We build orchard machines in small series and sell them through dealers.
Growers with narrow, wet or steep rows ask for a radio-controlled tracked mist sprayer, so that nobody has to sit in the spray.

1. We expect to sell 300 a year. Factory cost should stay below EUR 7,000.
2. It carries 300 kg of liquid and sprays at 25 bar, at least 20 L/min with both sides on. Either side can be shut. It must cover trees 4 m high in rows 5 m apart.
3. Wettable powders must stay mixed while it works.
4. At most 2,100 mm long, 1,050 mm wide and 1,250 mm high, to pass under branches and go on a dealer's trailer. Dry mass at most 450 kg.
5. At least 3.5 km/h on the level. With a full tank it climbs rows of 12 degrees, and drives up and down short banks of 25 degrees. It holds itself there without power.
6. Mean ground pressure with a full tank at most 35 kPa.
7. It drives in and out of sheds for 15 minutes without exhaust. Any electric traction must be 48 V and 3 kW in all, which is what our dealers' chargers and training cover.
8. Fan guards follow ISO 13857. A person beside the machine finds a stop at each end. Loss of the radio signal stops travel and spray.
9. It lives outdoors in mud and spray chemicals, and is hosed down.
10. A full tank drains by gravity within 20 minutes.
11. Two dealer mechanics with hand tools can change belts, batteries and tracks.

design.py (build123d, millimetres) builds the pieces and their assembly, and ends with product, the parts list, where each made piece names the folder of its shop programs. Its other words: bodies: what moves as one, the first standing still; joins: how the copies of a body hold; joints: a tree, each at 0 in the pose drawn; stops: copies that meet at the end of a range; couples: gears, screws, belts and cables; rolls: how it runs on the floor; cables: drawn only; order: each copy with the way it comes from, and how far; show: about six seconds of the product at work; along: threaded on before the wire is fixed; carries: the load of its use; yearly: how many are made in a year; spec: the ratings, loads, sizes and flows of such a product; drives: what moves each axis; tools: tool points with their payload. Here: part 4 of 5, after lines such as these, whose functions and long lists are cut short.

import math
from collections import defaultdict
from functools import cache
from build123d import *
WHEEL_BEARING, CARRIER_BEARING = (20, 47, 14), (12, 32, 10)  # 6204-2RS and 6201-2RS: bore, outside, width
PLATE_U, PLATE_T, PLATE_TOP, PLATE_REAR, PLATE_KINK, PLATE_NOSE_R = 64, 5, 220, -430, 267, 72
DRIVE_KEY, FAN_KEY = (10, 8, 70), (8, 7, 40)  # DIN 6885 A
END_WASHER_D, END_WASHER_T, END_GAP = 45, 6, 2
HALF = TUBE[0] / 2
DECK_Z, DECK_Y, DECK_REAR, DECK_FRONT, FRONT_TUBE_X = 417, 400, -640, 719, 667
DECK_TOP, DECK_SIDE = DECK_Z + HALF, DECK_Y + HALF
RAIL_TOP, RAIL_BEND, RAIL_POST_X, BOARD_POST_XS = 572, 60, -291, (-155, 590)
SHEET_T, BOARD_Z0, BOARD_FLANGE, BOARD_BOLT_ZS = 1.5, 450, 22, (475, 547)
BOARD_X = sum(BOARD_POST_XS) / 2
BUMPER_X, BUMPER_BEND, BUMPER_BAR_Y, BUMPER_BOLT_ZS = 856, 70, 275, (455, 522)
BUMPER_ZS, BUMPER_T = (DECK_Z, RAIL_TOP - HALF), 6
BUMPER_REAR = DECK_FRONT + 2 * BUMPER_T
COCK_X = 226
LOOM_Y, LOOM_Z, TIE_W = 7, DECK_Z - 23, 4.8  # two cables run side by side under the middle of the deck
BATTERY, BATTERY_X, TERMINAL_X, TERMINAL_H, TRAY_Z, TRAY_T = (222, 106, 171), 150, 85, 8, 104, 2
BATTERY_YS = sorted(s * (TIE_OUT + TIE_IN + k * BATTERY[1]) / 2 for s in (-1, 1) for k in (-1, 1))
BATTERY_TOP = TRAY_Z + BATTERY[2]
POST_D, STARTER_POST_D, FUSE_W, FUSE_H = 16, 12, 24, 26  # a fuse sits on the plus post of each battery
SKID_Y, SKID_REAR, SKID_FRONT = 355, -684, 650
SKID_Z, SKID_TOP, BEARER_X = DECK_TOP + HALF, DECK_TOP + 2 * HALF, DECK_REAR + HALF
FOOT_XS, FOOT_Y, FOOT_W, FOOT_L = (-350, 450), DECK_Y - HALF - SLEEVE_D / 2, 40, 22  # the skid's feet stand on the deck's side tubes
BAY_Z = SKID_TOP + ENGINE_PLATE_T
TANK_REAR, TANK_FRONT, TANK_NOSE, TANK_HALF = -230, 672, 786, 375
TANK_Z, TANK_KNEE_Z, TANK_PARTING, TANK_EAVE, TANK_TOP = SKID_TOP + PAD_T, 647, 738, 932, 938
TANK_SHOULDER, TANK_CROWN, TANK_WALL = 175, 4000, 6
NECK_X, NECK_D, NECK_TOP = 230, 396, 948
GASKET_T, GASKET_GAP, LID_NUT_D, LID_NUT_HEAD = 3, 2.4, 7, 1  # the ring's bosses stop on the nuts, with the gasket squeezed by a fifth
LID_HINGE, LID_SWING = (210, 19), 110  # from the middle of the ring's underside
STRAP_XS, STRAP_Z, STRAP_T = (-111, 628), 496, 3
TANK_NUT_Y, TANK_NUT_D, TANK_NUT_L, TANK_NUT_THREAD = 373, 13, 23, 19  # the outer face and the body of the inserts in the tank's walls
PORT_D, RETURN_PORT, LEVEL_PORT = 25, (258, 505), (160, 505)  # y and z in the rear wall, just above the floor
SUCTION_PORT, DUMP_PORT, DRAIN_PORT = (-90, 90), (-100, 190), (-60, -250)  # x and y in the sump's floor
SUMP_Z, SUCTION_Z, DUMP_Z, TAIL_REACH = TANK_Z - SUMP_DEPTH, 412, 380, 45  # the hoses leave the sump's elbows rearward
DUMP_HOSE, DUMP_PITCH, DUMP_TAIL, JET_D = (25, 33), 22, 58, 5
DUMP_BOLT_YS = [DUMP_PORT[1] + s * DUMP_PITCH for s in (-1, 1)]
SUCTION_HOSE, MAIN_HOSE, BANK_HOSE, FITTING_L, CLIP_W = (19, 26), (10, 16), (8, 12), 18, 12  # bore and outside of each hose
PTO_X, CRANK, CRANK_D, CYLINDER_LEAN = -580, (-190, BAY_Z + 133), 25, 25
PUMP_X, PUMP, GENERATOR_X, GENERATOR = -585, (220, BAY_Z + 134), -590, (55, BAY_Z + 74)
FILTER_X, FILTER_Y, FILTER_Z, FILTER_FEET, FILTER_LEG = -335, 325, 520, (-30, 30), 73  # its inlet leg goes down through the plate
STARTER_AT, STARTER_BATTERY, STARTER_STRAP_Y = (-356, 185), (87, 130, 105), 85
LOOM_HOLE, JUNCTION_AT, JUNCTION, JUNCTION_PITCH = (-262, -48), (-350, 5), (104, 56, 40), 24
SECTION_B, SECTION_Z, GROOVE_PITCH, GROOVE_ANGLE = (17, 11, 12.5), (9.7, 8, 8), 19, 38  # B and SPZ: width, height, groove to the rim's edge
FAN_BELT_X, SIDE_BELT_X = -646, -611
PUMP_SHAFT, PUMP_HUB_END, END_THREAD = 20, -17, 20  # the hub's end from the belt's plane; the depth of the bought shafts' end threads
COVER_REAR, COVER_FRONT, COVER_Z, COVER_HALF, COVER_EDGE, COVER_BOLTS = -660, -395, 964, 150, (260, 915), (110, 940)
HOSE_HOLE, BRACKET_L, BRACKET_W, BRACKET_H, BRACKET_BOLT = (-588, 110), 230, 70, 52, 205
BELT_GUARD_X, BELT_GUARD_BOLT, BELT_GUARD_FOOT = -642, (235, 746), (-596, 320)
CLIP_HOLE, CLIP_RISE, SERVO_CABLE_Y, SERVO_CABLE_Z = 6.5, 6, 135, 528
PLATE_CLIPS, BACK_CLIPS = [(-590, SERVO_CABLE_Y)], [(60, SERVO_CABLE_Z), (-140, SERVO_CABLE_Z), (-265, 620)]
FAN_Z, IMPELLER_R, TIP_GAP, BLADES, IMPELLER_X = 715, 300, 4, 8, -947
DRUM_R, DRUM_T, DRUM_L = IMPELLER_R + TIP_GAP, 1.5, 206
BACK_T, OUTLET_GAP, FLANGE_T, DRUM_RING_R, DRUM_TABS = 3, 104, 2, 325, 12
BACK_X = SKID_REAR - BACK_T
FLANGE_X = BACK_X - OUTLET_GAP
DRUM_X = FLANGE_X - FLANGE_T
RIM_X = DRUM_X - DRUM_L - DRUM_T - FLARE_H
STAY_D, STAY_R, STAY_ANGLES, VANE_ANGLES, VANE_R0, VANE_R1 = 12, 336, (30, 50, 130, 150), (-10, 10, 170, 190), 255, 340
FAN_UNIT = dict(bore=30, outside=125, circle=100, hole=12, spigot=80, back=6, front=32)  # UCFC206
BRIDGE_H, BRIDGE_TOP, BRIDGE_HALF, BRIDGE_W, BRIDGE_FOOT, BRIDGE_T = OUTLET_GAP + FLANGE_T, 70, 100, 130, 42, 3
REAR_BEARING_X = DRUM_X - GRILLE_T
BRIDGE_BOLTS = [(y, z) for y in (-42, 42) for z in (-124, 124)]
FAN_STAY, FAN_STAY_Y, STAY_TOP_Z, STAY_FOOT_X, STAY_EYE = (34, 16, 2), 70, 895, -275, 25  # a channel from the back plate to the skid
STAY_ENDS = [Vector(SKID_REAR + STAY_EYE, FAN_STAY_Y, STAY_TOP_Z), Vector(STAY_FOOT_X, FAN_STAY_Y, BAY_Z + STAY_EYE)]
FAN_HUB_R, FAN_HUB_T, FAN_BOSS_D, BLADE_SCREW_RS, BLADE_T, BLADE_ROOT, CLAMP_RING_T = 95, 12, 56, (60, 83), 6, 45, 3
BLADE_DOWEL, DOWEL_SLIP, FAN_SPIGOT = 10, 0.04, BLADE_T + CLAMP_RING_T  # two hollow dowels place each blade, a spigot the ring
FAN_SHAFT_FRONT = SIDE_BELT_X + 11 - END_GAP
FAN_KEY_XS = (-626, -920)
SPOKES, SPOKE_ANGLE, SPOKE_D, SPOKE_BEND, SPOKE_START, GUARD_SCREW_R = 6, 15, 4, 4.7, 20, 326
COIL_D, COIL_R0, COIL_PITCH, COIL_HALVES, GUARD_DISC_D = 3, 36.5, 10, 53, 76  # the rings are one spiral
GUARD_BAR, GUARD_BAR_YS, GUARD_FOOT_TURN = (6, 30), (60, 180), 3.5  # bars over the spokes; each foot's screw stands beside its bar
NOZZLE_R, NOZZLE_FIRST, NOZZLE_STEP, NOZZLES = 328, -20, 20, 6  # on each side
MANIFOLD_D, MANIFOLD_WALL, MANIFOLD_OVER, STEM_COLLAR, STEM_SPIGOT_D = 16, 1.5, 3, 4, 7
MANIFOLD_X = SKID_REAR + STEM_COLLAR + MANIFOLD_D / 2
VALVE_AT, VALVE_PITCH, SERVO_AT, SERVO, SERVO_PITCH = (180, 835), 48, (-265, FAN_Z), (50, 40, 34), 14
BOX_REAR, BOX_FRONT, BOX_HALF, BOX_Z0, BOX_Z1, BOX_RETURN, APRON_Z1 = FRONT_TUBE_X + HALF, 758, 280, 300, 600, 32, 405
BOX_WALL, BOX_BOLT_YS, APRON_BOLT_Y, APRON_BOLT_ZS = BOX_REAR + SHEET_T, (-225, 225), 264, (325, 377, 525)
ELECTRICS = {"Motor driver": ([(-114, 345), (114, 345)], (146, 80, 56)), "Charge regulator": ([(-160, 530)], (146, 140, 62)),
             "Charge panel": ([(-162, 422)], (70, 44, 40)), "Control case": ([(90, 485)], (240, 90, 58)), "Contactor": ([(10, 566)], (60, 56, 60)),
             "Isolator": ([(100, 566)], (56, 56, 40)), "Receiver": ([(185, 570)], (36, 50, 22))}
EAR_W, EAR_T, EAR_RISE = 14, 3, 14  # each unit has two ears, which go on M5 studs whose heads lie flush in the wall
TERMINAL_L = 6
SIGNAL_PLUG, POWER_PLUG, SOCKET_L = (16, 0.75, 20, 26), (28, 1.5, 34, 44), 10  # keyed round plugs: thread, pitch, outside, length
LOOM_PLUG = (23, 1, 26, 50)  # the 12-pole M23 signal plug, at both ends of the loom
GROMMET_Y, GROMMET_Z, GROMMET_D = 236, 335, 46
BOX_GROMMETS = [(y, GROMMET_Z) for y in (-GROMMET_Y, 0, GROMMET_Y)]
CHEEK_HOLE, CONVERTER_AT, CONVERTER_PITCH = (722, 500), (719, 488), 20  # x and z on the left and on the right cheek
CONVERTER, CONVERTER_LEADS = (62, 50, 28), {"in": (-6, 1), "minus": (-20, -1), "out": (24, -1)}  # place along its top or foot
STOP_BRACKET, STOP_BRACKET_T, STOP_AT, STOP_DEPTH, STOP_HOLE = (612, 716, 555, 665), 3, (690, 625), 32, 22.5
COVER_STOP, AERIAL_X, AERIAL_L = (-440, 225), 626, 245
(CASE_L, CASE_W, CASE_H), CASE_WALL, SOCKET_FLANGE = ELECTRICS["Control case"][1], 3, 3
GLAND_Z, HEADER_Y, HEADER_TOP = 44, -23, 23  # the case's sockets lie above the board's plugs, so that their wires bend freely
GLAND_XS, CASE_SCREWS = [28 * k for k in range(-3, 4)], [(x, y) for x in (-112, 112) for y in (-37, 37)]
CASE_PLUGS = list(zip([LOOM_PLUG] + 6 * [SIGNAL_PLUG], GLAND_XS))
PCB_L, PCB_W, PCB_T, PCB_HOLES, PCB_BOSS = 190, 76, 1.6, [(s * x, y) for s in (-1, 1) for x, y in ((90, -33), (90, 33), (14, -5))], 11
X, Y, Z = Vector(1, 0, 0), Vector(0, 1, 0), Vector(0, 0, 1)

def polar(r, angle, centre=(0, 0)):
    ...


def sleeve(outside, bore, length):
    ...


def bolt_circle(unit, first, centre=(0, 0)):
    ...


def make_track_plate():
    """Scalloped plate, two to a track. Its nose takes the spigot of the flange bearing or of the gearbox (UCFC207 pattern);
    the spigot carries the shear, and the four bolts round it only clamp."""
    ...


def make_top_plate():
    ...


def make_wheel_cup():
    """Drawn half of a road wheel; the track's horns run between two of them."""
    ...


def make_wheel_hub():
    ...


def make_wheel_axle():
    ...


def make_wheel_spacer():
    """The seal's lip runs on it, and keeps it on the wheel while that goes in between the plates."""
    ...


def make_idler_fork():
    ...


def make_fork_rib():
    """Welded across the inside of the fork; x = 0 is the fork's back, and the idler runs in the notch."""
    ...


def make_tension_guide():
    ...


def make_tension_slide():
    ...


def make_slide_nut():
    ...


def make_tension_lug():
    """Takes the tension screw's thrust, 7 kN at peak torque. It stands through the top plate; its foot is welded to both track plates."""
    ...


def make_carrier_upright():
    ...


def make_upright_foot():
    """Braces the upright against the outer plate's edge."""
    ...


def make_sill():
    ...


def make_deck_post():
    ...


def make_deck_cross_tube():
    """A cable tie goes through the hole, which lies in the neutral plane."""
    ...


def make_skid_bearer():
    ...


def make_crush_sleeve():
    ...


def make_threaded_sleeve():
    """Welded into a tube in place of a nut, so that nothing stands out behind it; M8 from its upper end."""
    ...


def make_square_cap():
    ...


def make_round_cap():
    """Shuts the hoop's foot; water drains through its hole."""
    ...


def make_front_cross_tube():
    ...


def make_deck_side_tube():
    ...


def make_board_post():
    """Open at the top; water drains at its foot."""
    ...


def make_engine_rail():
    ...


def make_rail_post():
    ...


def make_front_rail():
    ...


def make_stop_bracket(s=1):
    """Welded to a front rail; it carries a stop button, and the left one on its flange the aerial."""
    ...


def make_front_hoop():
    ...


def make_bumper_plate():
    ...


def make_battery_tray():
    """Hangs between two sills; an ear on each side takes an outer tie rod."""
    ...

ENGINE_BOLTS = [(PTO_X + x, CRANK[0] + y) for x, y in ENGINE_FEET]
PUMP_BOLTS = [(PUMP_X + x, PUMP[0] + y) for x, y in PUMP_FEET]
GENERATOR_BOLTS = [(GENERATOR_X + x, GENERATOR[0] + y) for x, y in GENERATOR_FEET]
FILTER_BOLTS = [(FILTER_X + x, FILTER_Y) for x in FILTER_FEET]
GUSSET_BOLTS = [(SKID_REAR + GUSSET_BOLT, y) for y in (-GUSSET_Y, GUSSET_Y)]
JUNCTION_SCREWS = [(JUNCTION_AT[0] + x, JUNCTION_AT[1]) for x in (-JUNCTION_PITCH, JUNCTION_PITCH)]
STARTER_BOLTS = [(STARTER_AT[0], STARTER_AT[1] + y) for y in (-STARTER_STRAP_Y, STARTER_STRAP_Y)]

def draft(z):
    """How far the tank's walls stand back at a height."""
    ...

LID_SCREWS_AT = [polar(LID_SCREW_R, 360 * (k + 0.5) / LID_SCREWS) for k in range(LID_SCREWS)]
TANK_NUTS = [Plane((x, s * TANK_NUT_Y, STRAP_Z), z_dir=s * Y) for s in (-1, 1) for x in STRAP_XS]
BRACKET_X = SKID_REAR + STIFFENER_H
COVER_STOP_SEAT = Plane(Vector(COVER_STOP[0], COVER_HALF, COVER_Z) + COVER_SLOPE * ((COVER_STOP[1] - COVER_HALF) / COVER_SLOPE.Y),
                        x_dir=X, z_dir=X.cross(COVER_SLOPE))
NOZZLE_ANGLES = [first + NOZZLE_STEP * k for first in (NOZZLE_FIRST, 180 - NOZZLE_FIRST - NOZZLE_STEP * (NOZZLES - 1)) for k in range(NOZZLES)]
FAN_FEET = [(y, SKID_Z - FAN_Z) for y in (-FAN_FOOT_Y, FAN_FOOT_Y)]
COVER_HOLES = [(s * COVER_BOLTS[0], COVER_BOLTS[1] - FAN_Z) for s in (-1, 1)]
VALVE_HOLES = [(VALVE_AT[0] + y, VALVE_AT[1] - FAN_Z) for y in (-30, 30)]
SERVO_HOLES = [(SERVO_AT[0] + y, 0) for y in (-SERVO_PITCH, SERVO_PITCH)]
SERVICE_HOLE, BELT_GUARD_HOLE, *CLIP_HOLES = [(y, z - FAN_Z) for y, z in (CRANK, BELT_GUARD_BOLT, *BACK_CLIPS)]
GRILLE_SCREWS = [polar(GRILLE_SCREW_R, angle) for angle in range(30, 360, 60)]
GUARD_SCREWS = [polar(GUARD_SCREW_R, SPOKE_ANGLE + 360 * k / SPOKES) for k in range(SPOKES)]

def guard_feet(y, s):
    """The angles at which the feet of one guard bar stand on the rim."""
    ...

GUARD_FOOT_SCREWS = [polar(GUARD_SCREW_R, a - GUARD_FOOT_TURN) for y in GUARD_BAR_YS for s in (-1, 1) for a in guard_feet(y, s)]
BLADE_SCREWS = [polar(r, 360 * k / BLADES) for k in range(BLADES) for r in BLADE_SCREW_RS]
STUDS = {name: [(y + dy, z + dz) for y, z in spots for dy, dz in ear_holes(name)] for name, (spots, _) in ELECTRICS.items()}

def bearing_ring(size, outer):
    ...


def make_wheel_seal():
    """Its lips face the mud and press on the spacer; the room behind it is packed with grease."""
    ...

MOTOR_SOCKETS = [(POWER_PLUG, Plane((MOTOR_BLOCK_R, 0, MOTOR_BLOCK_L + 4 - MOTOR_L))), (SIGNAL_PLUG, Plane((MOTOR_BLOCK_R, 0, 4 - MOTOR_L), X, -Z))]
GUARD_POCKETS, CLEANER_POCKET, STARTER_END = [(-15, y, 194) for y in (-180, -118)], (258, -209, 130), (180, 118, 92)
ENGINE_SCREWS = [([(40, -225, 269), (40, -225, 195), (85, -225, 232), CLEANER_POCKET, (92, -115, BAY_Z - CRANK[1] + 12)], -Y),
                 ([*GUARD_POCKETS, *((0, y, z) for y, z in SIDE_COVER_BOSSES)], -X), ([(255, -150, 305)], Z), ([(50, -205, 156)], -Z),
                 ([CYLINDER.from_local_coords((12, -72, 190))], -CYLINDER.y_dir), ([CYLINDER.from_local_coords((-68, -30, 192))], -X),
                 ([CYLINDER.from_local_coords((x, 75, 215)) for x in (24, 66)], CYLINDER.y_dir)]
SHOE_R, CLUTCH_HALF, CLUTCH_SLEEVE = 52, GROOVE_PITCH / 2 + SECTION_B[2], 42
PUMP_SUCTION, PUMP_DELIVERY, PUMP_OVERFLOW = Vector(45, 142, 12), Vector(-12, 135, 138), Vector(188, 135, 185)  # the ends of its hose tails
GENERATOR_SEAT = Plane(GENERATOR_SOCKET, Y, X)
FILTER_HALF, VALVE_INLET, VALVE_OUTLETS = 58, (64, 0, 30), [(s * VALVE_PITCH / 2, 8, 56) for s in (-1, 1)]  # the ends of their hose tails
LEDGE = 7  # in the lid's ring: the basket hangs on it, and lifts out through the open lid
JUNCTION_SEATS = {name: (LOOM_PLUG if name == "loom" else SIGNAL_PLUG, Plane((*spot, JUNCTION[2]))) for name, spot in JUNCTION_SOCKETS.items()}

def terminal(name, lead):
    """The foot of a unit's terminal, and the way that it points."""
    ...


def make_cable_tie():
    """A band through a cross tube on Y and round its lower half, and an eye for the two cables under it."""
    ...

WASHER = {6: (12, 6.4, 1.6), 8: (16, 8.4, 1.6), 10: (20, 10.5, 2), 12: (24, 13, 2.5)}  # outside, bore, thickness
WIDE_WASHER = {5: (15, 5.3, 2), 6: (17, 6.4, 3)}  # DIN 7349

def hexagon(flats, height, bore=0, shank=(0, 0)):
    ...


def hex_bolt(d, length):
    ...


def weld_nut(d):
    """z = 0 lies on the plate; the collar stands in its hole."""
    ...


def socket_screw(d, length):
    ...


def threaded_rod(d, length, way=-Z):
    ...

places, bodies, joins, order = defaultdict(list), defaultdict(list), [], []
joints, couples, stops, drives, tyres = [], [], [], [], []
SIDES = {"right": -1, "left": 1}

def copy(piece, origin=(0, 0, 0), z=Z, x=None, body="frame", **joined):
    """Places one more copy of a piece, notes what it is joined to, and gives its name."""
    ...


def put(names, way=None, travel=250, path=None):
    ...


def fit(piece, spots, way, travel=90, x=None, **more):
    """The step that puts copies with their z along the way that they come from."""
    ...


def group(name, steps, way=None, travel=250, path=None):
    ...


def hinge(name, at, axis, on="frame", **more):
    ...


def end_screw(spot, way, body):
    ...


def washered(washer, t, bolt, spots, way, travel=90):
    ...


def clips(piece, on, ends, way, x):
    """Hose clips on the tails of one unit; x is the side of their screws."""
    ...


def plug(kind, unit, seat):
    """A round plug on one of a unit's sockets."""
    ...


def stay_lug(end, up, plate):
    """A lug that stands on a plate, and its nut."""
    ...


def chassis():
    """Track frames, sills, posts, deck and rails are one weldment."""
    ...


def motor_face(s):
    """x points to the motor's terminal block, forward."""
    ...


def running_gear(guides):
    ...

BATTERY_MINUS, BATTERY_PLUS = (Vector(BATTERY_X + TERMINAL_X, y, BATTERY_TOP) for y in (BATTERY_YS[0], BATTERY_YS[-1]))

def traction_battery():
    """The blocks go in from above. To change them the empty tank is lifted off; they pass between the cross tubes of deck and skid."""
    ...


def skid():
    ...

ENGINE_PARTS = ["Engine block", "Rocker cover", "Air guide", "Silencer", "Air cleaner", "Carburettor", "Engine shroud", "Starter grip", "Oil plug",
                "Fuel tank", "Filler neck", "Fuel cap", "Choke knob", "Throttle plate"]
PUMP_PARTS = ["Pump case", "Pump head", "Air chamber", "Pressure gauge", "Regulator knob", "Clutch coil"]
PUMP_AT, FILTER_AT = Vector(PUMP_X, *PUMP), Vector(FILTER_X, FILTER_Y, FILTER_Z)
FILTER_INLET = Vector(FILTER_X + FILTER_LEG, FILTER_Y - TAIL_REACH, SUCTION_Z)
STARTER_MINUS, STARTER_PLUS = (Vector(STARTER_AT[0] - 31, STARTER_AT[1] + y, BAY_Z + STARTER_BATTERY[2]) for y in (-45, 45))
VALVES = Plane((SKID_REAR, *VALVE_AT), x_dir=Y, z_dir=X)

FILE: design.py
def machines():
    """Generator, engine, pump, filter and starter battery on the engine plate."""
    def under(piece, spots):
        return fit(piece, [(*p, SKID_TOP) for p in spots], -Z)

    def in_slots(d, bolt, spots):
        return washered(f"Washer M{d}", WASHER[d][2], bolt, [(*p, SKID_TOP) for p in spots], -Z)

    engine, pump, generator = (PTO_X, *CRANK), PUMP_AT, (GENERATOR_X, *GENERATOR)
    hinge("engine", engine, -X)
    hinge("pump", pump, -X)
    hinge("generator", generator, -X)
    crank_end, pump_end = Vector(FAN_BELT_X - CLUTCH_HALF, *CRANK), Vector(SIDE_BELT_X + PUMP_HUB_END, *PUMP)
    fan_clutch = [copy(piece, (FAN_BELT_X, *CRANK), X, Z, body) for piece, body in (("Fan clutch", "fan clutch"), ("Fan clutch hub", "engine"))]
    pump_clutch = [copy("Pump pulley", pump, body="pump clutch"), copy("Pump clutch hub", pump, body="pump")]
    hinge("fan clutch", engine, -X, "engine", holds_by=fan_clutch)
    hinge("pump clutch", pump, -X, "pump", holds_by=pump_clutch)
    drives.append({"joint": "engine", "by": ["Engine block-1", "Crankshaft-1"], "rated": 24, "peak": 27, "speed": 21600})
    return [fit("Junction box", [(*JUNCTION_AT, BAY_Z)], Z), under("Screw M5x10", JUNCTION_SCREWS),
            put([copy("Generator stator", generator), copy("Generator rotor", generator, body="generator")], Z),
            *in_slots(8, "Bolt M8x16", GENERATOR_BOLTS),
            put([copy(piece, engine) for piece in ENGINE_PARTS] + [copy("Crankshaft", engine, body="engine")]
                + [copy("Engine screw", Vector(engine) + spot, way) for spots, way in ENGINE_SCREWS for spot in spots], Z, 400),
            *in_slots(10, "Bolt M10x20", ENGINE_BOLTS),
            put(copy("Generator drive pulley", (SIDE_BELT_X, *CRANK), X, Z, "engine"), -X, 120),
            put(fan_clutch, -X, 120), fit("Crank washer", [crank_end], -X, 40, body="engine"),
            fit("Bolt M8x25", [crank_end - X * END_WASHER_T], -X, 40, body="engine"),
            put([copy(piece, pump) for piece in PUMP_PARTS] + [copy("Pump crank", pump, body="pump"), *pump_clutch], Z, 500),
            *in_slots(10, "Bolt M10x20", PUMP_BOLTS),
            clips("Suction clip", "Pump head-1", [pump + PUMP_SUCTION], -Z, X), clips("Main clip", "Pump head-1", [pump + PUMP_DELIVERY], -X, Y),
            clips("Main clip", "Pump head-1", [pump + PUMP_OVERFLOW], X, Y),
            fit("Wide washer M6", [pump_end], -X, 40, body="pump"), fit("Bolt M6x20", [pump_end - X * WIDE_WASHER[6][2]], -X, 40, body="pump"),
            fit("Suction filter", [(FILTER_X, FILTER_Y, BAY_Z)], Z, 500), under("Bolt M8x20", FILTER_BOLTS),
            *(clips("Suction clip", "Suction filter-1", [end], way, side)
              for end, way, side in ((FILTER_AT - X * FILTER_HALF, -X, Z), (FILTER_INLET, -Y, X))),
            *(fit(piece, [(*STARTER_AT, BAY_Z)], Z, 500) for piece in ("Starter battery", "Starter strap")),
            *(plug(kind, Plane((*JUNCTION_AT, BAY_Z)), at) for kind, at in JUNCTION_SEATS.values()),
            plug(POWER_PLUG, Plane(generator), GENERATOR_SEAT),
            fit("Bolt M8x12", [(*p, BAY_Z + SHEET_T) for p in STARTER_BOLTS], Z, 40),
            fit("Starter fuse", [STARTER_PLUS], Z, clamp="Starter battery-1"),
            fit("Plate grommet", [(*LOOM_HOLE, SKID_TOP)], Z), fit("Cable clip", [(*p, BAY_Z) for p in PLATE_CLIPS], Z, 15, snap="Engine plate-1")]


def fan_point(x, yz=(0, 0)):
    return Vector(x, yz[0], FAN_Z + yz[1])


def radial(angle):
    return Vector(0, *polar(1, angle))

def fan_housing():
    back = copy("Back plate", fan_point(BACK_X), X)
    nuts = [copy("Red weld nut M10", fan_point(SKID_REAR, p), X, (0, -p[1], p[0]), weld=back) for p in bolt_circle(FAN_UNIT, 45) + BRIDGE_BOLTS]
    gussets = [copy("Fan gusset", (SKID_REAR, y, BAY_Z), weld=back) for _, y in GUSSET_BOLTS]
    stiffener = copy("Plate stiffener", (SKID_REAR, 0, 0), weld=back)
    bracket = copy("Cover bracket", (BRACKET_X, 0, COVER_Z), -Z, weld=stiffener)
    between = [copy("Air baffle", fan_point(FLANGE_X), X, weld=back), *(copy("Outlet stay", fan_point(FLANGE_X, polar(STAY_R, a)), X, weld=back)
                                                                        for a in STAY_ANGLES),
               *(copy("Air vane", fan_point(BACK_X), X.cross(radial(a)), radial(a), weld=back) for a in VANE_ANGLES)]
    flange = copy("Outlet flange", fan_point(DRUM_X), X, weld=between)
    drum = copy("Fan drum", fan_point(DRUM_X), -X, weld=flange)
    steps = [put(back), put(nuts, X), fit("Red weld nut M8", [fan_point(BACK_X, p) for p in (*COVER_HOLES, BELT_GUARD_HOLE)], -X, weld=back),
             *stay_lug(STAY_ENDS[0], X, back), put([*gussets, stiffener], X), put(bracket, X, 300),
             fit("Red weld nut M8", [(BRACKET_X + BRACKET_BOLT, 0, COVER_Z - SHEET_T)], -Z, weld=bracket),
             *(put(copy("Red weld nut M10", (*p, BAY_Z + BACK_T), weld=gusset), Z, 60) for p, gusset in zip(GUSSET_BOLTS, gussets)),
             put(between, -X), *group("flange", [put(flange), fit("Red weld nut M6", [fan_point(FLANGE_X, p) for p in GRILLE_SCREWS], X,
                                                                  weld=flange)], -X),
             put(drum, -X), fit("Drum ring", [fan_point(DRUM_X)], -X, 300, weld=[drum, flange]),
             fit("Inlet flare", [fan_point(DRUM_X - DRUM_L)], -X, weld=drum)]
    for bank, angles in enumerate((NOZZLE_ANGLES[:NOZZLES], NOZZLE_ANGLES[NOZZLES:])):
        start, end = angles[0] - MANIFOLD_OVER, angles[-1] + MANIFOLD_OVER
        pipe = copy("Manifold", fan_point(MANIFOLD_X), X, radial(start))
        ends = [(fan_point(MANIFOLD_X, polar(NOZZLE_R, a)), radial(a + turn)) for a, turn in ((start, -90), (end, 90))][::1 - 2 * bank]
        steps += group(f"manifold {bank + 1}", [  # torch-brazed
            put(pipe), put([copy("Nozzle stem", fan_point(SKID_REAR, polar(NOZZLE_R, a)), X, solder=pipe) for a in angles], -X, 40),
            *(put(copy(piece, spot, way, X, solder=pipe), way, 30) for piece, (spot, way) in zip(("Manifold cap", "Manifold elbow"), ends))], X, 120)
        steps.append(clips("Bank clip", f"Manifold elbow-{bank + 1}", [ends[1][0] + ends[1][1] * 10 + X * 28], X, Z))
        steps += [put([copy(piece, fan_point(BACK_X, polar(NOZZLE_R, a)), -X, radial(a)) for piece in ("Nozzle", "Nozzle cap")],
                      path=[-X * 16, radial(a) * 150]) for a in angles]
    return steps + [fit("Valve block", [(SKID_REAR, *VALVE_AT)], X), fit("Bolt M8x16", [fan_point(BACK_X, p) for p in VALVE_HOLES], -X, 400),
                    fit("Throttle servo", [(SKID_REAR, *SERVO_AT)], X), fit("Screw M5x10", [fan_point(BACK_X, p) for p in SERVO_HOLES], -X, 400),
                    clips("Main clip", "Valve block-1", [VALVES.from_local_coords(VALVE_INLET)], Y, Z),
                    clips("Bank clip", "Valve block-1", [VALVES.from_local_coords(p) for p in VALVE_OUTLETS], X, Z),
                    *(fit("Cable clip", [(SKID_REAR, y, z)], X, x=Y if z == SERVO_CABLE_Z else Z, snap=back) for y, z in BACK_CLIPS),
                    fit("Service plug", [fan_point(BACK_X, SERVICE_HOLE)], -X, 400, snap=back)]


def stop_button(seat, t):
    """seat: the inner face of a sheet of thickness t."""
    return [fit("Stop button", [seat.origin + seat.z_dir * t], seat.z_dir), fit("Stop button nut", [seat.origin], -seat.z_dir, 45)]


def engine_cover():
    return [put(copy("Engine cover"), X), fit("Bolt M8x12", [fan_point(SKID_REAR + SHEET_T, p) for p in COVER_HOLES], X, 320),
            fit("Bolt M8x12", [(BRACKET_X + BRACKET_BOLT, 0, COVER_Z + SHEET_T)], Z), fit("Sheet grommet", [(*HOSE_HOLE, COVER_Z)], Z),
            *stop_button(COVER_STOP_SEAT, SHEET_T)]


def fan_bearing(x):
    return [put([copy("Fan bearing housing", fan_point(x), -X, radial(45)), copy("Fan bearing insert", fan_point(x), -X, body="fan")], -X, 400),
            fit("Bolt M10x25", [fan_point(x - 10, p) for p in bolt_circle(FAN_UNIT, 45)], -X, 400)]


def fan_key(x, way):
    return put(copy("Fan key", fan_point(x, (FAN_UNIT["bore"] / 2 + 3 - FAN_KEY[1], 0)), X, body="fan"), path=[Y * 20, way * 200])


def fan_shaft():
    hinge("fan", fan_point(IMPELLER_X), -X)
    bridge = copy("Bearing bridge", fan_point(BACK_X), -X, -Y)
    nuts = [copy("Red weld nut M10", fan_point(BACK_X - BRIDGE_H + BRIDGE_T, p), X, (0, -p[1], p[0]), weld=bridge) for p in bolt_circle(FAN_UNIT, 45)]
    return [*fan_bearing(BACK_X), put(copy("Fan shaft", fan_point(0), X, body="fan"), -X, 500),
            *group("bridge", [put(bridge), put(nuts, X, 200)], -X, 400),
            fit("Bolt M10x16", [fan_point(BACK_X - BRIDGE_T, p) for p in BRIDGE_BOLTS], -X, 400), fan_key(FAN_KEY_XS[0], X),
            fit("Fan pulley", [fan_point(FAN_BELT_X)], X, 150, body="fan"), fit("Pump drive pulley", [fan_point(SIDE_BELT_X)], X, body="fan"),
            *end_screw(fan_point(FAN_SHAFT_FRONT + END_GAP), X, "fan")]


def impeller():
    """Its blades are weighed into sets. It is built aside and balanced on a mandrel to ISO 21940 G6.3, with extra washers under its nuts."""
    clamp_x, nut_x = IMPELLER_X - BLADE_T, IMPELLER_X + FAN_HUB_T
    steps = [put(copy("Impeller hub", fan_point(IMPELLER_X), X, body="fan")),
             fit("Blade dowel", [fan_point(nut_x, p) for p in BLADE_SCREWS], -X, body="fan"),
             put([copy("Fan blade", fan_point(IMPELLER_X - BLADE_T / 2), -X, radial(360 * k / BLADES), "fan") for k in range(BLADES)], -X, 100),
             fit("Blade clamp", [fan_point(clamp_x)], -X, body="fan"),
             *(fit(piece, [fan_point(x, p) for p in BLADE_SCREWS], way, body="fan")
               for piece, x, way in (("Screw M6x35", clamp_x - CLAMP_RING_T, -X), ("Washer M6", nut_x, X), ("Lock nut M6", nut_x + WASHER[6][2], X)))]
    return [put(copy("Outlet grille", fan_point(REAR_BEARING_X), X), -X, 300), *fan_bearing(REAR_BEARING_X),
            *washered("Wide washer M6", WIDE_WASHER[6][2], "Bolt M6x12", [fan_point(REAR_BEARING_X, p) for p in GRILLE_SCREWS], -X, 300),
            fit("Fan spacer", [fan_point(REAR_BEARING_X - FAN_UNIT["front"])], -X, 250, body="fan"), fan_key(FAN_KEY_XS[1], -X),
            *group("impeller", steps, -X), *end_screw(fan_point(IMPELLER_X - FAN_SPIGOT), -X, "fan")]


def guard():
    """Coil, ring, spokes and disc are resistance-welded where they cross; the wires' ends lie on a spoke.
    The bars are arc-welded to the spokes and to their feet."""
    wires = [copy(piece, fan_point(RIM_X + COIL_D / 2 - 0.03), X, radial(-SPOKE_ANGLE)) for piece in ("Guard coil", "Guard ring")]
    spokes = [copy("Guard spoke", fan_point(RIM_X - SPOKE_D / 2), -X, Vector(0, -y, z).normalized(), weld=wires) for y, z in GUARD_SCREWS]
    spots = [(-y, z) for y, z in GUARD_SCREWS] + GUARD_FOOT_SCREWS
    steps = [put(wires), put(spokes, -X), fit("Guard disc", [fan_point(RIM_X - SPOKE_D)], -X, weld=spokes)]
    for piece, y in zip(("Long guard bar", "Short guard bar"), GUARD_BAR_YS):
        for s, crossed in ((1, spokes[2:4]), (-1, spokes[::5])):
            bar = copy(piece, fan_point(RIM_X - SPOKE_D) + radial(SPOKE_ANGLE) * (s * y), -X, radial(SPOKE_ANGLE + 90), weld=crossed)
            feet = [copy("Guard foot", fan_point(RIM_X), -X, radial(a), weld=bar) for a in guard_feet(y, s)]
            steps += [put(bar, -X), put(feet, X, 30)]
    return [*group("guard", steps, -X),
            *washered("Wide washer M5", WIDE_WASHER[5][2], "Screw M5x16", [fan_point(RIM_X - SPOKE_D, p) for p in spots], -X),
            *(put(copy("Lock nut M5", fan_point(RIM_X + DRUM_T, p), X), path=[X * 10, Vector(0, *p) / 2]) for p in spots)]


def belt_guard():
    sheet = copy("Belt guard", (BELT_GUARD_X, 0, 0), X)
    return [fit("Long spacer", [(SKID_REAR, *BELT_GUARD_BOLT)], X, 140),
            *group("belt guard", [put(sheet), fit("Weld nut M8", [(*BELT_GUARD_FOOT, BAY_Z + SHEET_T)], Z, 30, weld=sheet)], Y, 300),
            fit("Bolt M8x12", [(*BELT_GUARD_FOOT, SKID_TOP)], -Z), fit("Bolt M8x55", [(BELT_GUARD_X + SHEET_T, *BELT_GUARD_BOLT)], X)]


def power_unit():
    steps = [*skid(), *machines(), *group("fan unit", fan_housing() + fan_shaft() + engine_cover(), -X, 400),
             fit("Bolt M8x20", [fan_point(BACK_X, p) for p in FAN_FEET], -X, 400), fit("Bolt M10x16", [(*p, SKID_TOP) for p in GUSSET_BOLTS], -Z),
             put(copy("Fan stay", sum(STAY_ENDS, Vector()) / 2, Y, STAY_ENDS[1] - STAY_ENDS[0]), path=[Y * 8, X * 500]),
             fit("Bolt M8x16", [end + Y * FAN_STAY[2] for end in STAY_ENDS], Y, 30), *impeller(), *guard()]
    belts = [copy("Fan belt", (FAN_BELT_X + s * GROOVE_PITCH / 2, 0, 0), X) for s in (-1, 1)] + [copy(piece, (SIDE_BELT_X, 0, 0), X)
                                                                                                 for piece in ("Pump belt", "Generator belt")]
    couples.extend([{"follows": "fan", "drive": "engine", "between": ["Fan pulley-1", "Fan clutch-1"], "belt": belts[0]},
                    {"follows": "pump", "drive": "fan", "between": ["Pump pulley-1", "Pump drive pulley-1"], "belt": belts[2]},
                    {"follows": "generator", "drive": "engine", "between": ["Generator rotor-1", "Generator drive pulley-1"], "belt": belts[3]}])
    order.extend([*group("power unit", [*steps, {"put": belts, "in_place": "wound"}, *belt_guard()], Z, 500),
                  fit("Screw M8x20", [(x, s * FOOT_Y, DECK_TOP + PLATE_T) for x in FOOT_XS for s in (-1, 1)], Z, 100),
                  fit("Bolt M8x75", [(BEARER_X, s * SKID_Y, BAY_Z) for s in (-1, 1)], Z, 100),
                  fit("Lock nut M8", [(BEARER_X, s * SKID_Y, DECK_Z - HALF) for s in (-1, 1)], -Z, 30)])


def rear_wall(y, z):
    """A point on the tank's rear wall, and the way out there."""
    return Vector(TANK_REAR + draft(z), y, z), Vector(-1, 0, draft(z) / (z - TANK_PARTING)).normalized()


RETURN_AT, RETURN_WAY = rear_wall(*RETURN_PORT)
# fitting, its clip, its place in the sump's floor, the end of its tail, the way that this points
SUMP_OUTLETS = [("Suction fitting", "Suction clip", SUCTION_PORT, Vector(*SUCTION_PORT, SUCTION_Z) - X * TAIL_REACH, -X),
                ("Dump fitting", "Dump clip", DUMP_PORT, Vector(*DUMP_PORT, DUMP_Z) - X * TAIL_REACH, -X),
                ("Drain fitting", "Bank clip", DRAIN_PORT, Vector(*DRAIN_PORT, SUMP_Z - FITTING_L), -Z)]
COCK_TAIL, DUMP_AT = Vector(COCK_X - 24, -DECK_SIDE - 12, DECK_Z), Vector(BEARER_X, DUMP_PORT[1], DUMP_Z)


def dump_valve():
    """Empties the full tank in a quarter of an hour, into a can between the tracks. The small cock on the side only draws samples."""
    parts = [copy("Dump valve", DUMP_AT), copy("Dump handle", DUMP_AT, body="dump valve")]
    hinge("dump valve", DUMP_AT, Z, range=[0, 90], holds_by=parts)
    order.extend([put(parts, -Z), fit("Bolt M8x45", [(BEARER_X, y, DECK_TOP) for y in DUMP_BOLT_YS], Z),
                  clips("Dump clip", parts[0], [DUMP_AT + X * DUMP_TAIL], X, Y)])


def tank_unit():
    tank, mouth = copy("Tank"), Vector(NECK_X, 0, NECK_TOP)
    neck, nuts = mouth + Z * GASKET_GAP, [copy("Tank nut", at.origin, at.z_dir, overmould=tank) for at in TANK_NUTS]
    steps = [put(tank), *(put(nut, at.z_dir, 30) for nut, at in zip(nuts, TANK_NUTS))]  # the inserts come with the moulding
    for fitting, clip, spot, end, way in SUMP_OUTLETS:  # spin-welded
        steps += [fit(fitting, [(*spot, SUMP_Z)], -Z, x=-X, weld=tank), clips(clip, f"{fitting}-1", [end], way, Y)]
    fitting = copy("Return fitting", RETURN_AT, RETURN_WAY, weld=tank)
    steps += [*group("agitator", [put(fitting), fit("Agitator", [RETURN_AT - RETURN_WAY * TANK_WALL], -RETURN_WAY, 30)], RETURN_WAY, 140),
              clips("Main clip", fitting, [RETURN_AT + RETURN_WAY * FITTING_L], RETURN_WAY, Y)]
    spot, out = rear_wall(*LEVEL_PORT)
    steps += [fit("Level switch", [spot], out), put(copy("Level switch nut", spot - out * TANK_WALL, -out),
                                                    path=[-out * 80, (380, -LEVEL_PORT[0], 0), Z * 600]),
              fit("Lid nut", [mouth + (*p, LID_NUT_HEAD) for p in LID_SCREWS_AT], Z, crimp=tank), fit("Lid gasket", [mouth], Z),
              fit("Lid ring", [neck], Z),
              fit("Screw M5x16", [neck + (*p, 5) for p in LID_SCREWS_AT], Z), fit("Filler basket", [neck + Z * LEDGE], Z, 250, rests="Lid ring-1"),
              put([copy("Lid hinge", neck)] + [copy(piece, neck, body="lid") for piece in ("Tank lid", "Lid arm", "Lid vent")], Z)]
    hinge("lid", neck + (LID_HINGE[0], 0, LID_HINGE[1]), Y, range=[0, LID_SWING], holds_by="hand")
    stops.extend([{"joint": "lid", "at": 0, "between": ["Tank lid-1", "Lid ring-1"]},
                  {"joint": "lid", "at": LID_SWING, "between": ["Lid arm-1", "Lid hinge-1"]}])
    order.extend(group("tank", steps, Z, 600))
    for s in (-1, 1):
        out, inside = s * Y, DECK_Y - HALF
        # The rear strap lies inside the deck's side tube, the front one outside.
        for x, y, spacer, bolt in zip(STRAP_XS, (inside - STRAP_T, DECK_SIDE), ("Short spacer", "Long spacer"), ("Bolt M8x30", "Bolt M8x60")):
            strap = put(copy("Tank strap", (x, s * y, 0), out, -s * X), *((out, 100) if y == DECK_SIDE else (Z, 600)))
            order.extend([strap, put(copy(spacer, (x, s * TANK_NUT_Y, STRAP_Z), out), X, 30),
                          fit(bolt, [(x, s * (y + STRAP_T), STRAP_Z)], out), fit("Bolt M8x45", [(x, s * max(y + STRAP_T, DECK_SIDE), DECK_Z)], out),
                          put(copy("Lock nut M8", (x, s * min(y, inside), DECK_Z), -out), path=[-out * 20, -Z * 35, out * 150])])
        board = Plane((BOARD_X, s * (DECK_SIDE + SHEET_T), 0), x_dir=-s * X)
        grip = board.from_local_coords((0, BOARD_FLANGE / 2 + 2, RAIL_TOP))
        steps = [put(copy("Side board", board.origin, Z, board.x_dir)), fit("Board grip", [grip], Z), fit("Screw M6x20", [grip + Z * 10], Z),
                 fit("Lock nut M6", [grip - Z * SHEET_T], -Z, 30)]
        order.extend([*group(f"side board {(s + 3) // 2}", steps, out),
                      fit("Bolt M8x20", [(x, s * (DECK_SIDE + SHEET_T), z) for x in BOARD_POST_XS for z in BOARD_BOLT_ZS], out)])
    order.extend([fit("Drain cock", [(COCK_X, -DECK_SIDE, DECK_Z)], -Y),
                  put(copy("Lock nut M8", (COCK_X, HALF - DECK_Y, DECK_Z), Y), path=[Y * 20, -Z * 35, -Y * 150]),
                  clips("Bank clip", "Drain cock-1", [COCK_TAIL], -X, -Y)])


CASE = Plane((BOX_WALL, *ELECTRICS["Control case"][0][0]), x_dir=Y, z_dir=X)
CASE_SEATS = [(kind, Plane((x, -CASE_W / 2 - SOCKET_FLANGE, GLAND_Z), X, -Y)) for kind, x in CASE_PLUGS]
FRONT_STOP_SEAT, AERIAL_AT = Plane((STOP_AT[0], DECK_SIDE, STOP_AT[1]), X, Y), Vector(AERIAL_X, DECK_Y, STOP_BRACKET[3])
RIGHT_STOP_SEAT = Plane((STOP_AT[0], -DECK_SIDE, STOP_AT[1]), X, -Y)


def front_end():
    """Every unit comes off from the front, and nothing stands out behind the box's wall, toward the tank."""
    box = copy("Front box")
    flange = [(s * APRON_BOLT_Y, z) for s in (-1, 1) for z in APRON_BOLT_ZS]
    steps = [put(box), fit("Weld nut M8", [(BOX_FRONT - SHEET_T, *p) for p in flange], -X, 20, weld=box),
             put([copy("Stud M5x12", (BOX_REAR, *p), X, press=box) for spots in STUDS.values() for p in spots], -X, 30),
             fit("Sheet grommet", [(BOX_REAR, *p) for p in BOX_GROMMETS], X, 30),
             fit("Sheet grommet", [(CHEEK_HOLE[0], BOX_HALF - SHEET_T, CHEEK_HOLE[1])], Y),
             put(copy("Converter", (CONVERTER_AT[0], SHEET_T - BOX_HALF, CONVERTER_AT[1]), Y), path=[Y * 40, X * 150]),
             fit("Bolt M8x12", [(CONVERTER_AT[0] + s * CONVERTER_PITCH, -BOX_HALF, CONVERTER_AT[1]) for s in (-1, 1)], -Y)]
    for piece, (spots, _) in ELECTRICS.items():
        parts = [copy(piece, (BOX_WALL, *p), X) for p in spots]
        if piece == "Isolator":
            parts.append(copy("Isolator key", (BOX_WALL, *spots[0]), X, body="isolator"))
            hinge("isolator", (BOX_WALL, *spots[0]), X, range=[0, 90], holds_by=parts)
        steps += [put(parts, X, 150), fit("Lock nut M5", [(BOX_WALL + EAR_T, *p) for p in STUDS[piece]], X)]
    inside = CASE.from_local_coords
    steps += [*group("control board", [put(copy("Control board", inside((0, 0, PCB_BOSS)), X)),
                                      fit("Tilt sensor", [inside((0, 20, PCB_BOSS + PCB_T))], X, 30, solder="Control board-1")], X, 90), fit("Screw M3x8", [inside((*p, PCB_BOSS + PCB_T)) for p in PCB_HOLES], X),
              put([copy("Loom socket" if kind == LOOM_PLUG else "Panel socket", inside((x, -CASE_W / 2, GLAND_Z)), -Z, Y)
                   for kind, x in CASE_PLUGS], -Z, 20),
              put([copy("Loom socket nut" if kind == LOOM_PLUG else "Socket nut", inside((x, CASE_WALL - CASE_W / 2, GLAND_Z)), Z, Y)
                   for kind, x in CASE_PLUGS], path=[Z * 5.5, X * 80]),
              fit("Control lid", [CASE.origin], X), fit("Screw M5x12", [inside((*p, CASE_H + CASE_WALL)) for p in CASE_SCREWS], X),
              *(plug(kind, CASE, at) for kind, at in CASE_SEATS), put(copy("Box apron"), X),
              fit("Bolt M8x12", [(BOX_FRONT + SHEET_T * (z < APRON_Z1), y, z) for y, z in flange], X)]  # the upper two only shut spare holes
    order.extend([*stop_button(FRONT_STOP_SEAT, STOP_BRACKET_T), *stop_button(RIGHT_STOP_SEAT, STOP_BRACKET_T), fit("Aerial", [AERIAL_AT + Z * STOP_BRACKET_T], Z),
                  fit("Aerial nut", [AERIAL_AT], -Z, 30)])
    order.extend([*group("front box", steps, X),
                  *washered("Washer M8", WASHER[8][2], "Bolt M8x20", [(BOX_WALL, y, DECK_Z) for y in BOX_BOLT_YS], X, 200)])
    plates = [copy("Bumper plate", (DECK_FRONT + BUMPER_T, s * DECK_Y, 0), X) for s in (-1, 1)]
    tubes = [copy("Bumper tube", (BUMPER_REAR, 0, z), weld=plates) for z in BUMPER_ZS]
    bars = [copy("Bumper bar", (BUMPER_X, s * BUMPER_BAR_Y, sum(BUMPER_ZS) / 2), X, Z, weld=tubes) for s in (-1, 1)]
    order.extend([*group("bumper", [put(tubes[0]), put(plates, -X), put(bars, Z), put(tubes[1], Z)], X),
                  fit("Bolt M8x20", [(BUMPER_REAR, s * DECK_Y, z) for s in (-1, 1) for z in BUMPER_BOLT_ZS], X, 200)])


running_gear(chassis())
traction_battery()
dump_valve()
power_unit()
tank_unit()
front_end()

# ======================================================================== cables and hoses
def cable(d, finish, *corners):
    """A cable or hose along straights, with bends of a little over three diameters' radius."""
    points = [Vector(c) for c in corners]
    ways = [(b - a).normalized() for a, b in zip(points, points[1:])]
    through = [(points[0], ways[0])]
    for here, before, after in zip(points[1:], ways, ways[1:]):
        leg = 3.2 * d * math.tan(math.radians(before.get_angle(after)) / 2)
        through += [(here - before * leg, before), (here + after * leg, after)]
    return {"d": d, "finish": finish, "through": [["frame", list(p), list(way)] for p, way in [*through, (points[-1], ways[-1])]]}


def tip(name, lead, k=0):
    """Where a cable leaves a unit on the box's back wall."""
    foot, way = terminal(name, lead)
    return Plane((BOX_WALL, *ELECTRICS[name][0][k]), Y, X).from_local_coords(foot + way * TERMINAL_L)


def plug_end(kind, unit, seat):
    return unit.from_local_coords(seat.origin + seat.z_dir * kind[3])


def at_x(point, x):
    return Vector(x, point.Y, point.Z)


def at_y(point, y):
    return Vector(point.X, y, point.Z)


def at_z(point, z):
    return Vector(point.X, point.Y, z)


def converter_tip(lead):
    x, up = CONVERTER_LEADS[lead]
    return Vector(CONVERTER_AT[0] + x, SHEET_T - BOX_HALF + CONVERTER[2] / 2, CONVERTER_AT[1] + up * (CONVERTER[1] / 2 + TERMINAL_L))


ORANGE, SHEATH, PLUS, HOSE = "#f0581c plastic", "black plastic", "red plastic", "black rubber"
UNDER_DECK, OVER_BOX, BEHIND_BOX = DECK_Z - HALF - 12, BOX_Z1 + 30, BOX_REAR - 25


def battery_cables():
    """The links between the blocks, the two main leads to the box, and the sensor's lead."""
    top, rear, front = BATTERY_TOP + TERMINAL_H, BATTERY_X - TERMINAL_X, BATTERY_X + TERMINAL_X
    links = [cable(9, ORANGE, (x, a, top), (x, a, top + 35), (x, b, top + 35), (x, b, top))
             for x, a, b in zip((rear, front, rear), BATTERY_YS, BATTERY_YS[1:])]

    def under_motor(post, s):
        start = post + (FUSE_W / 2, 0, FUSE_H / 2)
        return [start, at_x(start, 280), (345, s * 160, start.Z), (430, s * 160, 232), (590, s * 180, 232)]

    minus, plus, sensor = tip("Motor driver", "right minus"), tip("Isolator", "in"), tip("Charge regulator", "sensor")
    low, high = at_y(minus, 2 - GROMMET_Y), Vector(plus.X, GROMMET_Y - 7, GROMMET_Z + 12)
    probe, over = Vector(sensor.X, -GROMMET_Y - 12, GROMMET_Z - 9), UNDER_DECK - 6
    return [*links, cable(9, ORANGE, *under_motor(BATTERY_MINUS, -1), at_x(low, BEHIND_BOX), low, minus),
            cable(9, ORANGE, *under_motor(BATTERY_PLUS, 1), (640, 190, high.Z - 20), at_x(high, BEHIND_BOX + 12), high, at_z(high, plus.Z), plus),
            cable(4, SHEATH, BATTERY_MINUS + Z * FUSE_H, at_z(BATTERY_MINUS, 330), (400, -198, over), (570, -198, over), (610, probe.Y, over),
                  at_x(probe, BEHIND_BOX), probe, at_z(probe, 415), at_z(sensor, 435), sensor)]


def machine_cables():
    """From the plugs on the two motors to their drivers, and from the generator's plug to the regulator."""
    found = []
    for k, (s, outer, inner) in enumerate(((-1, "right", "left"), (1, "left", "right"))):
        phases, signals = (plug_end(kind, motor_face(s), seat) for kind, seat in MOTOR_SOCKETS)
        outside, inside = (tip("Motor driver", f"{side} entry", k) for side in (outer, inner))
        side, middle = at_y(outside, s * (GROMMET_Y + 5)), at_y(inside, s * 15)
        found += [cable(11, ORANGE, phases, at_y(phases, side.Y), at_x(side, BEHIND_BOX - 5), side, outside),
                  cable(6, SHEATH, signals, at_y(signals, s * 22), at_x(middle, BEHIND_BOX), middle, inside)]
    start, end = plug_end(POWER_PLUG, Plane((GENERATOR_X, *GENERATOR)), GENERATOR_SEAT), tip("Charge regulator", "generator")
    hole, way_in = (LOOM_HOLE[0] + 6, LOOM_HOLE[1] - 8), Vector(end.X, 5 - GROMMET_Y, GROMMET_Z + 13)
    return found + [cable(11, ORANGE, start, at_x(start, -340), (hole[0], 35, 612), (*hole, 612), (*hole, LOOM_Z), (-70, -LOOM_Y, LOOM_Z),
                          (350, -LOOM_Y, LOOM_Z), (590, -190, UNDER_DECK), at_x(way_in, 640), way_in, at_z(end, 420), end)]


def box_cables():
    """48 V within the box: isolator, contactor, drivers, regulator, charging socket and converter."""
    switched, feed = tip("Contactor", "out"), tip("Motor driver", "plus")
    charge, charged = tip("Charge regulator", "plus"), tip("Isolator", "regulator")
    panel, regulator = tip("Charge panel", "lead"), tip("Charge regulator", "panel")
    keyed, supply = tip("Isolator", "converter"), converter_tip("in")
    back, earth = converter_tip("minus"), tip("Charge regulator", "converter")
    return [cable(9, ORANGE, tip("Isolator", "out"), tip("Contactor", "in")), cable(9, ORANGE, switched, at_z(feed, switched.Z), feed),
            *(cable(9, ORANGE, tip("Motor driver", f"left {pole}"), tip("Motor driver", f"right {pole}", 1)) for pole in ("minus", "plus")),
            cable(7, SHEATH, tip("Charge regulator", "minus"), tip("Motor driver", "minus")),
            cable(7, SHEATH, charge, at_z(charge, OVER_BOX), at_z(charged, OVER_BOX), charged),
            cable(5, SHEATH, panel, at_z(regulator, panel.Z), regulator),
            cable(5, SHEATH, keyed, at_z(keyed, OVER_BOX - 10), at_z(supply, OVER_BOX - 10), supply),
            cable(5, SHEATH, back, at_z(back, 432), at_z(earth, 432), earth)]


def rising(name, z):
    """From one of the junction box's plugs, straight up."""
    kind, seat = JUNCTION_SEATS[name]
    start = plug_end(kind, Plane((*JUNCTION_AT, BAY_Z)), seat)
    return [start, at_z(start, z)]


def control_cables():
    """From the board to the case's sockets, and from their plugs to the units; the aerial's lead."""
    bend = [(8 - CASE_W / 2, GLAND_Z), (HEADER_Y, GLAND_Z), (HEADER_Y, HEADER_TOP)]
    wires = [cable(3, SHEATH, *(CASE.from_local_coords((x, *p)) for p in bend)) for x in GLAND_XS]
    loom, supply, right, coil, left, stop, radio = (plug_end(kind, CASE, at) for kind, at in CASE_SEATS)
    turn, lid, hole = supply.Z - 16, BOX_FRONT - 5, (LOOM_HOLE[0] - 6, LOOM_HOLE[1] + 6)
    converter, driver, contactor = converter_tip("out"), tip("Motor driver", "signal"), tip("Contactor", "coil")
    receiver, coax = tip("Receiver", "signal"), tip("Receiver", "aerial")
    button, aerial = FRONT_STOP_SEAT.offset(STOP_BRACKET_T - STOP_DEPTH).origin, AERIAL_AT + Z * (STOP_BRACKET_T - 12)
    stop_out, coax_out = (Vector(CHEEK_HOLE[0] + x, y, CHEEK_HOLE[1]) for x, y in ((12, 236), (-4, 255)))
    other = RIGHT_STOP_SEAT.offset(STOP_BRACKET_T - STOP_DEPTH).origin  # its cable crosses over the box, from the left button
    return [*wires,
            cable(11, SHEATH, loom, at_z(loom, GROMMET_Z + 11), (430, loom.Y, GROMMET_Z + 11), (345, LOOM_Y, LOOM_Z), (-110, LOOM_Y, LOOM_Z),
                  (*hole, LOOM_Z), (*hole, 592), *rising("loom", 592)[::-1]),
            cable(6, SHEATH, supply, at_z(supply, turn - 4), (converter.X + 4, 10, turn - 4), at_z(converter, turn - 4), converter),
            cable(5, SHEATH, right, at_z(right, turn), (lid, 36, turn), (lid, -60, turn), (lid - 5, -85, 425), at_z(driver, 425), driver),
            cable(5, SHEATH, coil, at_z(coil, turn), (lid, 70, turn), (lid, 40, turn + 15), (lid, -48, turn + 15), (contactor.X, -48, 450),
                  at_y(contactor, -48), contactor),
            cable(5, SHEATH, left, tip("Motor driver", "signal", 1)),
            cable(5, SHEATH, stop, at_z(stop, turn), (lid - 3, 170, turn), at_z(stop_out, turn), stop_out, at_y(stop_out, 345), at_y(button, 350),
                  button),
            cable(5, SHEATH, button + X * 7, at_y(button, 362) + X * 7, (745, 335, 622), (745, -335, 622), at_y(other, -362), other),
            cable(5, SHEATH, radio, at_z(radio, turn), (receiver.X, 245, turn), at_y(receiver, 245), receiver),
            cable(3, SHEATH, coax, at_z(coax, 614), at_z(coax_out, 614), coax_out, at_y(coax_out, 340), (690, 386, 590), at_z(aerial, 600), aerial)]


def bay_cables():
    """From the junction box to the units in the engine bay; the starter's leads; the throttle's Bowden cable."""
    starter, plus, minus = Vector(PTO_X, *CRANK) + STARTER_END, STARTER_PLUS + Z * FUSE_H, STARTER_MINUS + Z * TERMINAL_H
    relay, post, level = starter + (0, 12, 25), starter + (-15, 42, -6), Vector(TANK_REAR + draft(LEVEL_PORT[1]) - 18, *LEVEL_PORT)
    button, clutch, cranking = COVER_STOP_SEAT.offset(SHEET_T - STOP_DEPTH), rising("clutch", 700), rising("starter", relay.Z)
    wall, floor, coil_z = SKID_REAR + CLIP_RISE, BAY_Z + CLIP_RISE, VALVE_AT[1] - 40
    servo, carburettor = (SKID_REAR + SERVO[2] + TERMINAL_L, SERVO_AT[0] - 10, FAN_Z + 8), (PTO_X + 207, CRANK[0] - 175)
    return [cable(5, SHEATH, *rising("stop", 680), (-318, 60, 680), (-330, 150, 800), button.offset(-30).origin, button.origin),
            cable(5, SHEATH, *rising("level", 650), (level.X - 22, level.Y, 650), level - X * 22, level),
            cable(5, SHEATH, *clutch, at_y(clutch[1], 130), (PUMP_X - 3, PUMP[0], 705), (PUMP_X - 3, PUMP[0], PUMP[1] + 55)),
            *(cable(5, SHEATH, *rising(f"{side} valve", 730), (-600, VALVE_AT[0] + s * VALVE_PITCH / 2, coil_z),
                    (SKID_REAR + 37, VALVE_AT[0] + s * VALVE_PITCH / 2, coil_z)) for side, s in SIDES.items()),
            cable(7, SHEATH, *cranking, at_y(cranking[1], relay.Y), relay),
            cable(5, SHEATH, *rising("servo", 548), (-420, SERVO_CABLE_Y, 548), (-500, SERVO_CABLE_Y, floor), (wall, SERVO_CABLE_Y, floor),
                  (wall, SERVO_CABLE_Y, SERVO_CABLE_Z), (wall, SERVO_AT[0], SERVO_CABLE_Z), (wall, SERVO_AT[0], FAN_Z - SERVO[1] / 2 - TERMINAL_L)),
            cable(8, PLUS, plus, at_z(plus, post.Z), at_y(post, 150), post),
            cable(8, SHEATH, minus, at_z(minus, 655), (minus.X, 65, 655), (-420, 0, 625), (-420, CRANK[0] + 112, 625)),
            cable(5, SHEATH, servo, (-624, *servo[1:]), (-585, -410, 690), (-490, -445, 700), (-425, -420, 750), (*carburettor, 748),
                  (*carburettor, CRANK[1] + 122))]


MANIFOLD_END = NOZZLE_ANGLES[NOZZLES - 1] + MANIFOLD_OVER
ELBOW = polar(10, MANIFOLD_END + 90, polar(NOZZLE_R, MANIFOLD_END, (0, FAN_Z)))

def hoses():
    """Tank, filter, pump, valves, nozzle banks; the overflow to the agitator; the dump valve and the cock."""
    (outlet, dump, drain), back = (end for _, _, _, end, _ in SUMP_OUTLETS), RETURN_AT + RETURN_WAY * FITTING_L
    suction, delivery, overflow = (PUMP_AT + tail for tail in (PUMP_SUCTION, PUMP_DELIVERY, PUMP_OVERFLOW))
    filtered, inlet, low = FILTER_AT - X * FILTER_HALF, VALVES.from_local_coords(VALVE_INLET), UNDER_DECK - 7
    found = [cable(SUCTION_HOSE[1], HOSE, outlet, (FILTER_INLET.X, outlet.Y, outlet.Z), FILTER_INLET),
             cable(DUMP_HOSE[1], HOSE, dump, DUMP_AT + X * DUMP_TAIL),
             cable(SUCTION_HOSE[1], HOSE, filtered, filtered - X * 20, (suction.X, suction.Y, filtered.Z), suction),
             cable(MAIN_HOSE[1], HOSE, delivery, (inlet.X, delivery.Y, delivery.Z), (inlet.X, delivery.Y - 40, inlet.Z), inlet),
             cable(MAIN_HOSE[1], HOSE, overflow, overflow + X * 57, back - X * 54 + Z * 135, back - X * 54, back),
             cable(BANK_HOSE[1], "#55565a rubber", drain, (*DRAIN_PORT, low), (70, COCK_TAIL.Y, low), COCK_TAIL - X * 32, COCK_TAIL)]
    y, z = ELBOW
    for s, rise in ((-1, 1000), (1, 1030)):
        outlet, through = (VALVE_AT[0] + s * VALVE_PITCH / 2, VALVE_AT[1] + 8), (HOSE_HOLE[0], HOSE_HOLE[1] + s * 8)
        found.append(cable(BANK_HOSE[1], HOSE, (SKID_REAR + 56, *outlet), (HOSE_HOLE[0], *outlet), (*through, 930), (*through, rise),
                           (-600, s * y, z), (MANIFOLD_X + 28, s * y, z)))
    return found


# 48 V: four 12 V 38 Ah blocks, a 125 A fuse on the plus post, isolator, contactor, 16 mm2 cables. The generator gives up to 40 A through
#   its fused regulator, by 10 mm2 to the battery's side of the isolator. A sensor on the minus post tells the regulator the battery's
#   current and warmth, so the blocks take 10 A (0.26 C) at most and the rest goes to the drivers. The charging socket and its gauge hang
#   on the regulator's output. Each track motor (37 A, 90 A peak): its driver, a 3 x 6 mm2 cable with a plug, and a second cable with a plug
#   for the Hall sensors and the 20 W brake.
# 12 V, 15 A: the converter, fed from the isolator's output, supplies the control board. With the key off, drivers and board are dead, so
#   the brakes and valves shut and the ignition is earthed. The board's outputs switch the contactor's coil (0.3 A) and, by the loom, two
#   spray valves (2 A each), the pump's clutch (3.8 A) and the junction box's starter and ignition relays. The loom also carries the throttle
#   servo's supply and pulse, the level switch and the rear stop button; each driver has a cable for speed, direction and feedback.
# 5 V, 0.2 A: the board's regulator, for the processor, the tilt sensor and the receiver, whose aerial stands outside the box. Loss of the radio signal
#   ramps the tracks down and stops the spray.
# 12 V starter: its own 9 Ah battery with a 150 A fuse, charged by the engine's coil, on 10 mm2 cables.
# Three stop buttons in series break the supply of all the board's outputs: the contactor drops, the brakes and valves shut, and the
#   ignition is earthed. That supply runs from the board through the two front buttons and back, by two of the loom's twelve cores to the rear
#   button, from there to the bay's coils, and by two more cores back to the board, for the contactor's coil and the diodes. The plugs of
#   the 12 V inlet and of the buttons give each lead two contacts.
# Two plugs part the skid from the chassis: the generator's and the loom's.
# The last of the bay's cables is the throttle's Bowden cable; the hoses follow it.
cables = battery_cables() + machine_cables() + box_cables() + control_cables() + bay_cables() + hoses()

if __name__ == "__main__":
    def copies(piece, shape):
        return [at * shape for at in places[piece]]

    assembly = Compound(children=[
        *copies("Track plate", make_track_plate()),  # Track plate
        *copies("Weld nut M10", weld_nut(10)),  # Weld nut M10
        *copies("Top plate", make_top_plate()),  # Top plate
        *copies("Tension lug", make_tension_lug()),  # Tension lug
        *copies("Tension guide", make_tension_guide()),  # Tension guide
        *copies("Carrier upright", make_carrier_upright()),  # Carrier upright
        *copies("Upright foot", make_upright_foot()),  # Upright foot
        *copies("Sill", make_sill()),  # Sill
        *copies("Battery tray", make_battery_tray()),  # Battery tray
        *copies("Deck post", make_deck_post()),  # Deck post
        *copies("Deck cross tube", make_deck_cross_tube()),  # Deck cross tube
        *copies("Skid bearer", make_skid_bearer()),  # Skid bearer
        *copies("Front cross tube", make_front_cross_tube()),  # Front cross tube
        *copies("Deck side tube", make_deck_side_tube()),  # Deck side tube
        *copies("Weld nut M8", weld_nut(8)),  # Weld nut M8
        *copies("Crush sleeve", make_crush_sleeve()),  # Crush sleeve
        *copies("Threaded sleeve", make_threaded_sleeve()),  # Threaded sleeve
        *copies("Board post", make_board_post()),  # Board post
        *copies("Rail post", make_rail_post()),  # Rail post
        *copies("Bumper plate", make_bumper_plate()),  # Bumper plate
        *copies("Square cap", make_square_cap()),  # Square cap
        *copies("Engine rail", make_engine_rail()),  # Engine rail
        *copies("Front rail", make_front_rail()),  # Front rail
        *copies("Stop bracket", make_stop_bracket()),  # Stop bracket
        *copies("Right stop bracket", make_stop_bracket(-1)),  # Right stop bracket
        *copies("Front hoop", make_front_hoop()),  # Front hoop
        *copies("Round cap", make_round_cap()),  # Round cap
        *copies("Tie rod", threaded_rod(8, 210)),  # Tie rod
        *copies("Cable tie", make_cable_tie()),  # Cable tie
        *copies("Wheel hub", make_wheel_hub()),  # Wheel hub
        *copies("Wheel cup", make_wheel_cup()),  # Wheel cup
        *copies("Wheel axle", make_wheel_axle()),  # Wheel axle
        *copies("Wheel bearing outer ring", bearing_ring(WHEEL_BEARING, outer=True)),  # Wheel bearing outer ring
        *copies("Wheel bearing inner ring", bearing_ring(WHEEL_BEARING, outer=False)),  # Wheel bearing inner ring
        *copies("Wheel seal", make_wheel_seal()),  # Wheel seal
        *copies("Wheel spacer", make_wheel_spacer()),  # Wheel spacer
        *copies("Screw M12x25", socket_screw(12, 25)),  # Screw M12x25
        *copies("Washer M12", sleeve(*WASHER[12])),  # Washer M12
        *copies("Tension bolt", hex_bolt(12, 120)),  # Tension bolt
        *copies("Thin nut M12", hexagon(18, 6, 12)),  # Thin nut M12
        *copies("Idler fork", make_idler_fork()),  # Idler fork
        *copies("Fork rib", make_fork_rib()),  # Fork rib
        *copies("Tension slide", make_tension_slide()),  # Tension slide
        *copies("Slide nut", make_slide_nut()),  # Slide nut
